Hello,

We sell consumables to university and clinical laboratories. We need a disposable tip for hand-held 100 to 1000 µL air-displacement pipettes, sold loose, 500 to a bag. We expect to sell 20 million a year and can pay €6 per thousand, bagged.

Users pick a tip up with gloved fingers, stand it in a rack, press the pipette into it, use it once and eject it. Nothing may leach into the sample. The liquid must be visible, with 100, 500 and 1000 µL readable to within 2% as a check by eye. With 1000 µL inside, at least 10 mm of air must remain below the pipette. The tip should fill with water in a second or two and not drip while it is carried.

It has to fit these:
- The pipette's cone: 6.8 mm across at its end, widening by 0.07 mm per mm.
- The ejector sleeve round that cone: 8.5 mm bore, 11 mm outside. At rest its end is 9.5 to 11 mm above the cone's end, depending on the pipette. It travels 4 mm.
- Our racks: 8.7 mm holes at 10.2 mm pitch. The pipette is pressed in while the tip stands there.
- 1.5 mL tubes: 9 mm across and 38 mm deep inside, narrowing over the lowest 17 mm to a 3.5 mm floor, which the point must reach.

Please keep the tip under 80 mm long, as longer ones are awkward in a safety cabinet, and under 1 g, because our customers pay for clinical waste by weight. Pressing on should take no more than 40 N and ejecting no more than 25 N, since people do this hundreds of times a day. The point gets touched against tube walls, at about 2 N sideways.

Work is at 5 to 40 °C with water, ethanol and dilute bleach. Users autoclave the empty tips in racks at 121 °C for 20 minutes before use.

Regards,
Purchasing, laboratory consumables

The designer's answer:

**What the neighbours leave open**

The cone fixes the mouth and the rack hole limits the barrel, so the wall at the cone's end has to fit between 6.8 and 8.7 mm. The tip's length is shared by the seated cone, the air gap and 1000 µL of liquid. The loads are small: up to 40 N pressing on, about 25 N at the ejector and 2 N sideways at the point. The hard parts are sealing within the push limit and keeping the weight down.

**One taper cannot hold a millilitre**

The simplest bore is a single cone from socket to point. At the full 80 mm, running from 6.7 mm down to a 0.7 mm orifice, it holds only about 640 µL below a 10 mm air gap. I therefore use two stages. A nearly straight barrel narrows by 0.5° a side from 6.74 mm at 9.5 mm below the rim to 6.08 mm at 47.2 mm. A cone of about 6.5° a side then runs down to the orifice. With 1000 µL inside, the barrel holds about 744 µL and the cone 256 µL. The whole tip is 71 mm long.

Below the socket the bore never widens, so no ledge holds liquid back. Outside, the cone runs from 7.1 mm to a 1.2 mm point. At 38 mm above the point the barrel is about 7.6 mm across, so it passes the 9 mm tube.

The orifice is 0.7 mm. Drawing 1000 µL in one second gives 1000 / 0.385 = 2.6 m/s there, which costs about 3.4 kPa. A 0.5 mm hole would need nearly four times that. A wider hole weakens the liquid surface that resists dripping: 4 × 0.072 N/m / 0.7 mm is about 410 Pa, against 290 Pa at 1.0 mm.

**A seal that a hand can push on**

The socket's taper, carried up to the rim, is 7.4 mm across there and narrows by 0.07 mm per mm, like the cone. A lead-in 0.5 mm deep opens the mouth to 8 mm and guides the cone in. One option is to seal on the whole taper. With 0.05 mm of interference on the diameter and a 1 mm wall, the pressure is 1300 × 1.0 × 0.025 / 4.05² = 2 MPa over about 180 mm². At a friction of 0.2 that takes about 85 N to push on, twice the limit.

So one low ring does the sealing, 5 mm below the rim, 0.8 mm wide and 0.025 mm high. The cone meets it with its end 7.9 mm in. The tapers meet at (7.4 − 6.8) / 0.07 = 8.6 mm, where the ring is 0.05 mm tight. I estimate that the wall then presses with about 123 N, still to be tested. Mounting takes 123 × (0.2 + 0.035) = 29 N and ejection 123 × (0.2 − 0.035) = 20 N. The 2° half-angle is well below the friction angle of about 11°, so the tip stays on.

A separate rubber seal would be gentler to push on. It also adds a second material and a fitting step to a product that has 0.6 cent for everything, so the price rules it out.

**No shelf to stop the cone**

An internal shelf would give a definite depth, but any error in the bore would then go straight into the seal: 0.05 mm oversize and the press is gone. With matching tapers the cone simply goes 0.7 mm deeper and finds the same press. The price is that a very hard push jams the tip, which stays open until the socket has a stop (see the check).

**A collar for sleeve, rack and fingers**

Continued up to the rim, the barrel would be 8.8 mm across and give the 8.5 mm sleeve only 0.15 mm a side. An 8 mm long collar, 9.3 mm across at the rim, gives it 0.4 mm a side and puts about 1 mm of wall behind the sealing ring.

Sixteen rounded ribs stand 0.3 mm proud, for grip. They also carry the tip in the rack. At the shoulder the plain collar is 9.0 mm across with a 0.1 mm radius, so it barely overlaps the 8.7 mm hole. The ribs reach 9.6 mm there. Their flat ends offer about 3 mm² on the rack, or 13 MPa at 40 N. Over the ribs the rim is 9.9 mm, which leaves 0.3 mm between centred neighbours at the rack's pitch.

**Clear, steam-proof and a little soft**

Polystyrene is clear and cheap but softens near 100 °C, so the autoclave excludes it. Polycarbonate survives, but at about 2300 MPa against 1300 it would raise the 29 N push to about 51 N, and it costs more. Medical polypropylene, undyed, meets steam, ethanol and bleach. At the ring it stretches by 0.05 / 7.0 = 0.7%, which it recovers from.

**Weight comes out of the lower wall**

A constant 0.85 mm wall would bring the tip to about 1.15 g. Instead the wall thins from about 0.85 mm under the collar to 0.5 mm at the end of the barrel, then from about 0.32 mm to 0.25 mm along the cone. The volume is 932 mm³, and at 0.90 g/cm³ that is 0.84 g. Less plastic also serves the price.

**Marks without ink**

Printing needs another operation and puts ink near the sample. Three moulded rings do the job, at 23.3, 39 and 54.4 mm from the rim. Each is a 0.05 mm step at the end of a long, shallow run-up, so the outside still narrows everywhere toward the point. There is also a 0.03 mm neck band under the shoulder and a 0.08 mm step at 20.8 mm.

**What the mould asks for**

Twenty million identical pieces call for injection moulding. A 32-cavity mould at 10 s a shot makes 11,520 an hour, so one mould needs about 1,740 hours a year.

The cavity is unsplit and draws off over the point, which leaves no parting line on the barrel. That is why the rings need their run-ups: a plain raised band would lock in the steel. The gate sits at the rim in a groove between two ribs, away from seal and sample and at the thick end of the tip.

The core pin is long and slender, and a shift of 0.1 mm would take 40% of the wall at the point. Its end is therefore piloted in the cavity, which forms the 0.3 mm straight land at the orifice. A stripper plate pushes on the flat rim. The sealing ring has to stretch only about 0.013 mm a side to leave the core, because the pin narrows ahead of it.

**From mould to bag**

There are no bought parts and no assembly. Tips are moulded, stripped, inspected, counted into bags and sealed.

**Check against the brief**

- **Volume, 20 million a year:** met by one 32-cavity mould at the cycle assumed.
- **Price, €6 per thousand:** not costed. One piece, one material, thin walls and no printing serve it, but mould, machine time, resin and bagging must be priced before release.
- **Length and mass:** met, 71 mm of 80 and 0.84 g of 1.
- **Air gap:** met, 14.7 mm under the seated cone against 10 mm.
- **Marks:** met for volume at nominal size, at about 998, 500 and 99 µL. At the lowest mark 2% is only 2 / 15.4 = 0.13 mm of height, so the tolerances of bore and ring there are still to be worked out. Legibility is to be tested.
- **Visible liquid, no leaching:** undyed polypropylene without ink; extractables are to be tested.
- **Filling and dripping:** to be tested. A full tip's 48 mm of water presses with about 470 Pa, more than the surface's 410 Pa, so the seal must be airtight to hold it.
- **Rack:** met. The neck is 8.55 mm at most in the 8.7 mm hole, and neighbours that slide toward each other keep about 0.15 mm. The 11 mm sleeve overlaps the neighbours' rims in plan, but stays about 9.5 − 8.6 = 0.9 mm above them, or 0.2 mm with a socket 0.05 mm oversize.
- **Tube:** met; the point reaches the floor, 1.2 mm across against 3.5 mm, and where the narrowing starts the tip is 5.1 mm against 9 mm.
- **Ejector travel:** met at nominal size. The ring lets go after at most 11 − 7.9 = 3.1 mm of the 4 mm. The socket must be held to about ±0.05 mm: 0.1 mm undersize, the sleeve runs out of travel.
- **Pressing on, 40 N:** missed at the worst. The estimate is 29 N, and 39 N at a friction of 0.28. At 5 °C the plastic is stiffer and can take that past 40 N, which the softer seal named below must allow for.
- **Ejecting, 25 N:** missed at the worst. The estimate is 20 N, but 30 N at that higher friction and about 47 N after a 67 N push. The last figure is the cost of having no depth stop. Before release the socket therefore needs a stop for the cone after all, a little deeper than 8.6 mm, with a taper that stays clear of the cone and a softer seal that, across the bore's ±0.05 mm, stays tight, keeps within both force limits and lets go within the sleeve's travel. The model doesn't have these changes yet: it still shows the matching taper and the present ring, with no stop. The looser taper will steady the tip less against a sideways push.
- **Point, 2 N sideways:** strength met by calculation, seal to be tested. About 4 mm up, 2 × 4 / 0.68 = 12 MPa against a yield of about 32 MPa. The same push turns the socket on the cone with 2 × (71 − 5) = 132 N·mm about the ring, and whether the seal holds then is the open point. A full hand's push will kink the point.
- **Gloved grip, work at 5 to 40 °C, chemicals and autoclave:** to be tested.

design.py (build123d, millimetres) builds the pieces and their assembly, and ends with product, the parts list, where each made piece names the folder of its shop programs. Its other words: bodies: what moves as one, the first standing still; order: each copy with the way it comes from, and how far; stands: false if it is held, hung or bolted down; yearly: how many are made in a year; spec: the ratings, loads, sizes and flows of such a product.

FILE: design.py
from math import radians, tan

from build123d import *


# Outside; depths run from the rim toward the point
LENGTH = 71
COLLAR_LENGTH = 8
COLLAR_D = 9.9  # over the ribs, at the rim
COLLAR_DRAFT = 0.15  # a side, over its length
SHOULDER_R = 0.1  # to bear flat on a rack
BARREL_D = 8.5
KNEE_DEPTH, KNEE_D, KNEE_BLEND = 45.5, 7.1, 10  # where the barrel meets the cone
POINT_D = 1.2
RIBS, RIB_HEIGHT, RIB_R, RIB_END_R = 16, 0.3, 0.8, 0.15
RIB_START = 180 / RIBS  # leaves a groove on +x for the gate

# Rings on the outside; each is a step with a drafted run-up, so no undercut
RING_WIDTH, RING_RISE = 0.06, 0.008  # the run-up's rise a mm leaves the barrel 0.6° of draft
NECK_DEPTH, NECK_HEIGHT = 8.4, 0.03  # narrow band under the shoulder
SEAM_DEPTH, SEAM_HEIGHT = 20.8, 0.08  # where the upper barrel ends
MARK_DEPTHS = (23.3, 39, 54.4)  # at 1000, 500 and 100 µL of the drafted bore
MARK_HEIGHT = 0.05

# Socket of a "tip 1000": its ring seals on the standard "tip cone 1000", its taper steadies and stops that cone
MOUTH_D, SOCKET_TAPER, CONE_END_D = 7.4, 0.07, 6.8
SOCKET_DEPTH = 9.5
LEAD_IN_D, LEAD_IN_DEPTH = 8, 0.5
SEAL_DEPTH, SEAL_WIDTH = 5, 0.8  # sealing ring, which a stout cone too passes before it fills the mouth
SEAL_PRESS = 0.05  # on the diameter of the seated cone
SEAT_DEPTH = (MOUTH_D - CONE_END_D) / SOCKET_TAPER  # the cone's end as the tapers meet
TOUCH_DEPTH = SEAT_DEPTH - SEAL_PRESS / SOCKET_TAPER  # the cone's end as it meets the ring

# Bore below the socket
BORE_DRAFT = 0.5  # degrees a side
BORE_KNEE_DEPTH = 47.2
ORIFICE_D, ORIFICE_LAND = 0.7, 0.3


def outside_r(depth):
    """Radius of the barrel or the cone."""
    end, d = (COLLAR_LENGTH, BARREL_D) if depth < KNEE_DEPTH else (LENGTH, POINT_D)
    return (KNEE_D + (d - KNEE_D) * (depth - KNEE_DEPTH) / (end - KNEE_DEPTH)) / 2


def socket_r(depth):
    """Radius of the socket, which just touches the seated cone."""
    return (MOUTH_D - SOCKET_TAPER * depth) / 2


def seal_section():
    """A low round bead on the socket's wall."""
    start, end = [(socket_r(z), z) for z in (SEAL_DEPTH - SEAL_WIDTH / 2, SEAL_DEPTH + SEAL_WIDTH / 2)]
    with BuildSketch() as section:
        with BuildLine():
            ThreePointArc(start, (socket_r(SEAL_DEPTH) - SEAL_PRESS / 2, SEAL_DEPTH), end)
            Line(end, start)
        make_face()
    return section.sketch


def make_bore():
    """The passage from mouth to orifice."""
    knee_r = socket_r(SOCKET_DEPTH) - (BORE_KNEE_DEPTH - SOCKET_DEPTH) * tan(radians(BORE_DRAFT))
    with BuildPart() as bore:
        with BuildSketch(Plane.XZ) as section:
            Polygon((0, 0), (LEAD_IN_D / 2, 0),
                    (socket_r(LEAD_IN_DEPTH), LEAD_IN_DEPTH),
                    (socket_r(SOCKET_DEPTH), SOCKET_DEPTH),
                    (knee_r, BORE_KNEE_DEPTH),
                    (ORIFICE_D / 2, LENGTH - ORIFICE_LAND),
                    (ORIFICE_D / 2, LENGTH), (0, LENGTH), align=None)
            fillet(section.vertices().sort_by_distance((0, BORE_KNEE_DEPTH))[0], KNEE_BLEND)
            add(seal_section(), mode=Mode.SUBTRACT)
        revolve(axis=Axis.Z)
    return bore.part


def make_tip():
    collar_r = COLLAR_D / 2 - RIB_HEIGHT
    rib_circle = COLLAR_D / 2 - RIB_R
    on_rim = (Align.CENTER, Align.CENTER, Align.MIN)
    rings = [(NECK_DEPTH, NECK_HEIGHT), (SEAM_DEPTH, SEAM_HEIGHT), *[(z, MARK_HEIGHT) for z in MARK_DEPTHS]]
    with BuildPart() as rib:
        Cone(RIB_R, RIB_R - COLLAR_DRAFT, COLLAR_LENGTH, align=on_rim)
        fillet(rib.edges().sort_by(Axis.Z)[-1], RIB_END_R)
    with BuildPart() as tip:
        # Collar with its shoulder and grip ribs
        Cone(collar_r, collar_r - COLLAR_DRAFT, COLLAR_LENGTH, align=on_rim)
        fillet(tip.edges().sort_by(Axis.Z)[-1], SHOULDER_R)
        with PolarLocations(rib_circle, RIBS, RIB_START):
            add(rib.part)
        # Barrel and cone with the neck, the seam and the graduations
        with BuildSketch(Plane.XZ) as section:
            Polygon((0, COLLAR_LENGTH), (BARREL_D / 2, COLLAR_LENGTH), (KNEE_D / 2, KNEE_DEPTH),
                    (POINT_D / 2, LENGTH), (0, LENGTH), align=None)
            fillet(section.vertices().sort_by_distance((0, KNEE_DEPTH))[0], KNEE_BLEND)
            for depth, height in rings:
                start, end = [(outside_r(z), z) for z in (depth - height / RING_RISE, depth + RING_WIDTH)]
                Polygon(start, (outside_r(depth) + height, depth), end, align=None)
        revolve(axis=Axis.Z)
        add(make_bore(), mode=Mode.SUBTRACT)
    return tip.part


AXIS_HEIGHT = COLLAR_D / 2
ON_COLLAR = [COLLAR_LENGTH / 2, (COLLAR_DRAFT - COLLAR_D) / 2, AXIS_HEIGHT]  # where fingers grip
ON_RIM = [0, -(COLLAR_D + LEAD_IN_D) / 4, AXIS_HEIGHT]  # where the ejector pushes

if __name__ == "__main__":
    assembly = Compound(children=[
        Location((0, 0, AXIS_HEIGHT), (0, 90, RIB_START)) * make_tip(),  # Tip-1
    ])

product = {
    "name": "1000 µL pipette tip",
    "yearly": 20_000_000,
    "pieces": {"Tip": {"folder": "tip", "material": "PP medical", "finish": "clear"}},
    "bodies": {"tip": ["Tip-1"]},
    "order": [{"put": ["Tip-1"]}],
    "stands": False,  # it hangs on a pipette or in a rack
    "spec": {
        "size": [LENGTH, COLLAR_D, COLLAR_D],
        "grams": 0.84,
        "mates": [["Tip-1", "tip 1000"]],  # the socket
        "wetted": ["Tip-1"],
        "meets": ["water", "ethanol", "bleach", "autoclave"],
        "range_c": [5, 121],  # it works at 5 to 40 and meets 121 only unloaded, in the autoclave
        "flows": [{"of": "water", "bar": 0.05, "bore": ORIFICE_D,  # water enters and leaves at the point; only air passes the mouth
                   "in": [LENGTH - ORIFICE_LAND, 0, AXIS_HEIGHT], "out": [LEAD_IN_DEPTH, 0, AXIS_HEIGHT]}],
        "acts": [  # without the free drop into a rack and the strokes of the pipette's own plunger
            {"act": "lift", "grip": "Tip-1", "at": ON_COLLAR,
             "by": ["weight"], "curve": [[0, 0.008], [100, 0.008]], "source": "worked"},
            {"act": "tip on", "mate": "tip cone 1000", "from": 0, "to": SEAT_DEPTH, "grip": "Tip-1",
             "at": ON_COLLAR, "by": ["Tip-1"],
             "curve": [[0, 0], [TOUCH_DEPTH, 0], [SEAT_DEPTH, 29]], "source": "worked"},
            {"act": "tip eject", "mate": "tip cone 1000", "from": 0, "to": 4, "grip": "Tip-1",
             "at": ON_RIM, "by": ["Tip-1"],
             "curve": [[0, 0], [0.02, 20], [SEAT_DEPTH - TOUCH_DEPTH, 0], [4, 0]], "source": "worked"},
        ],
    },
}
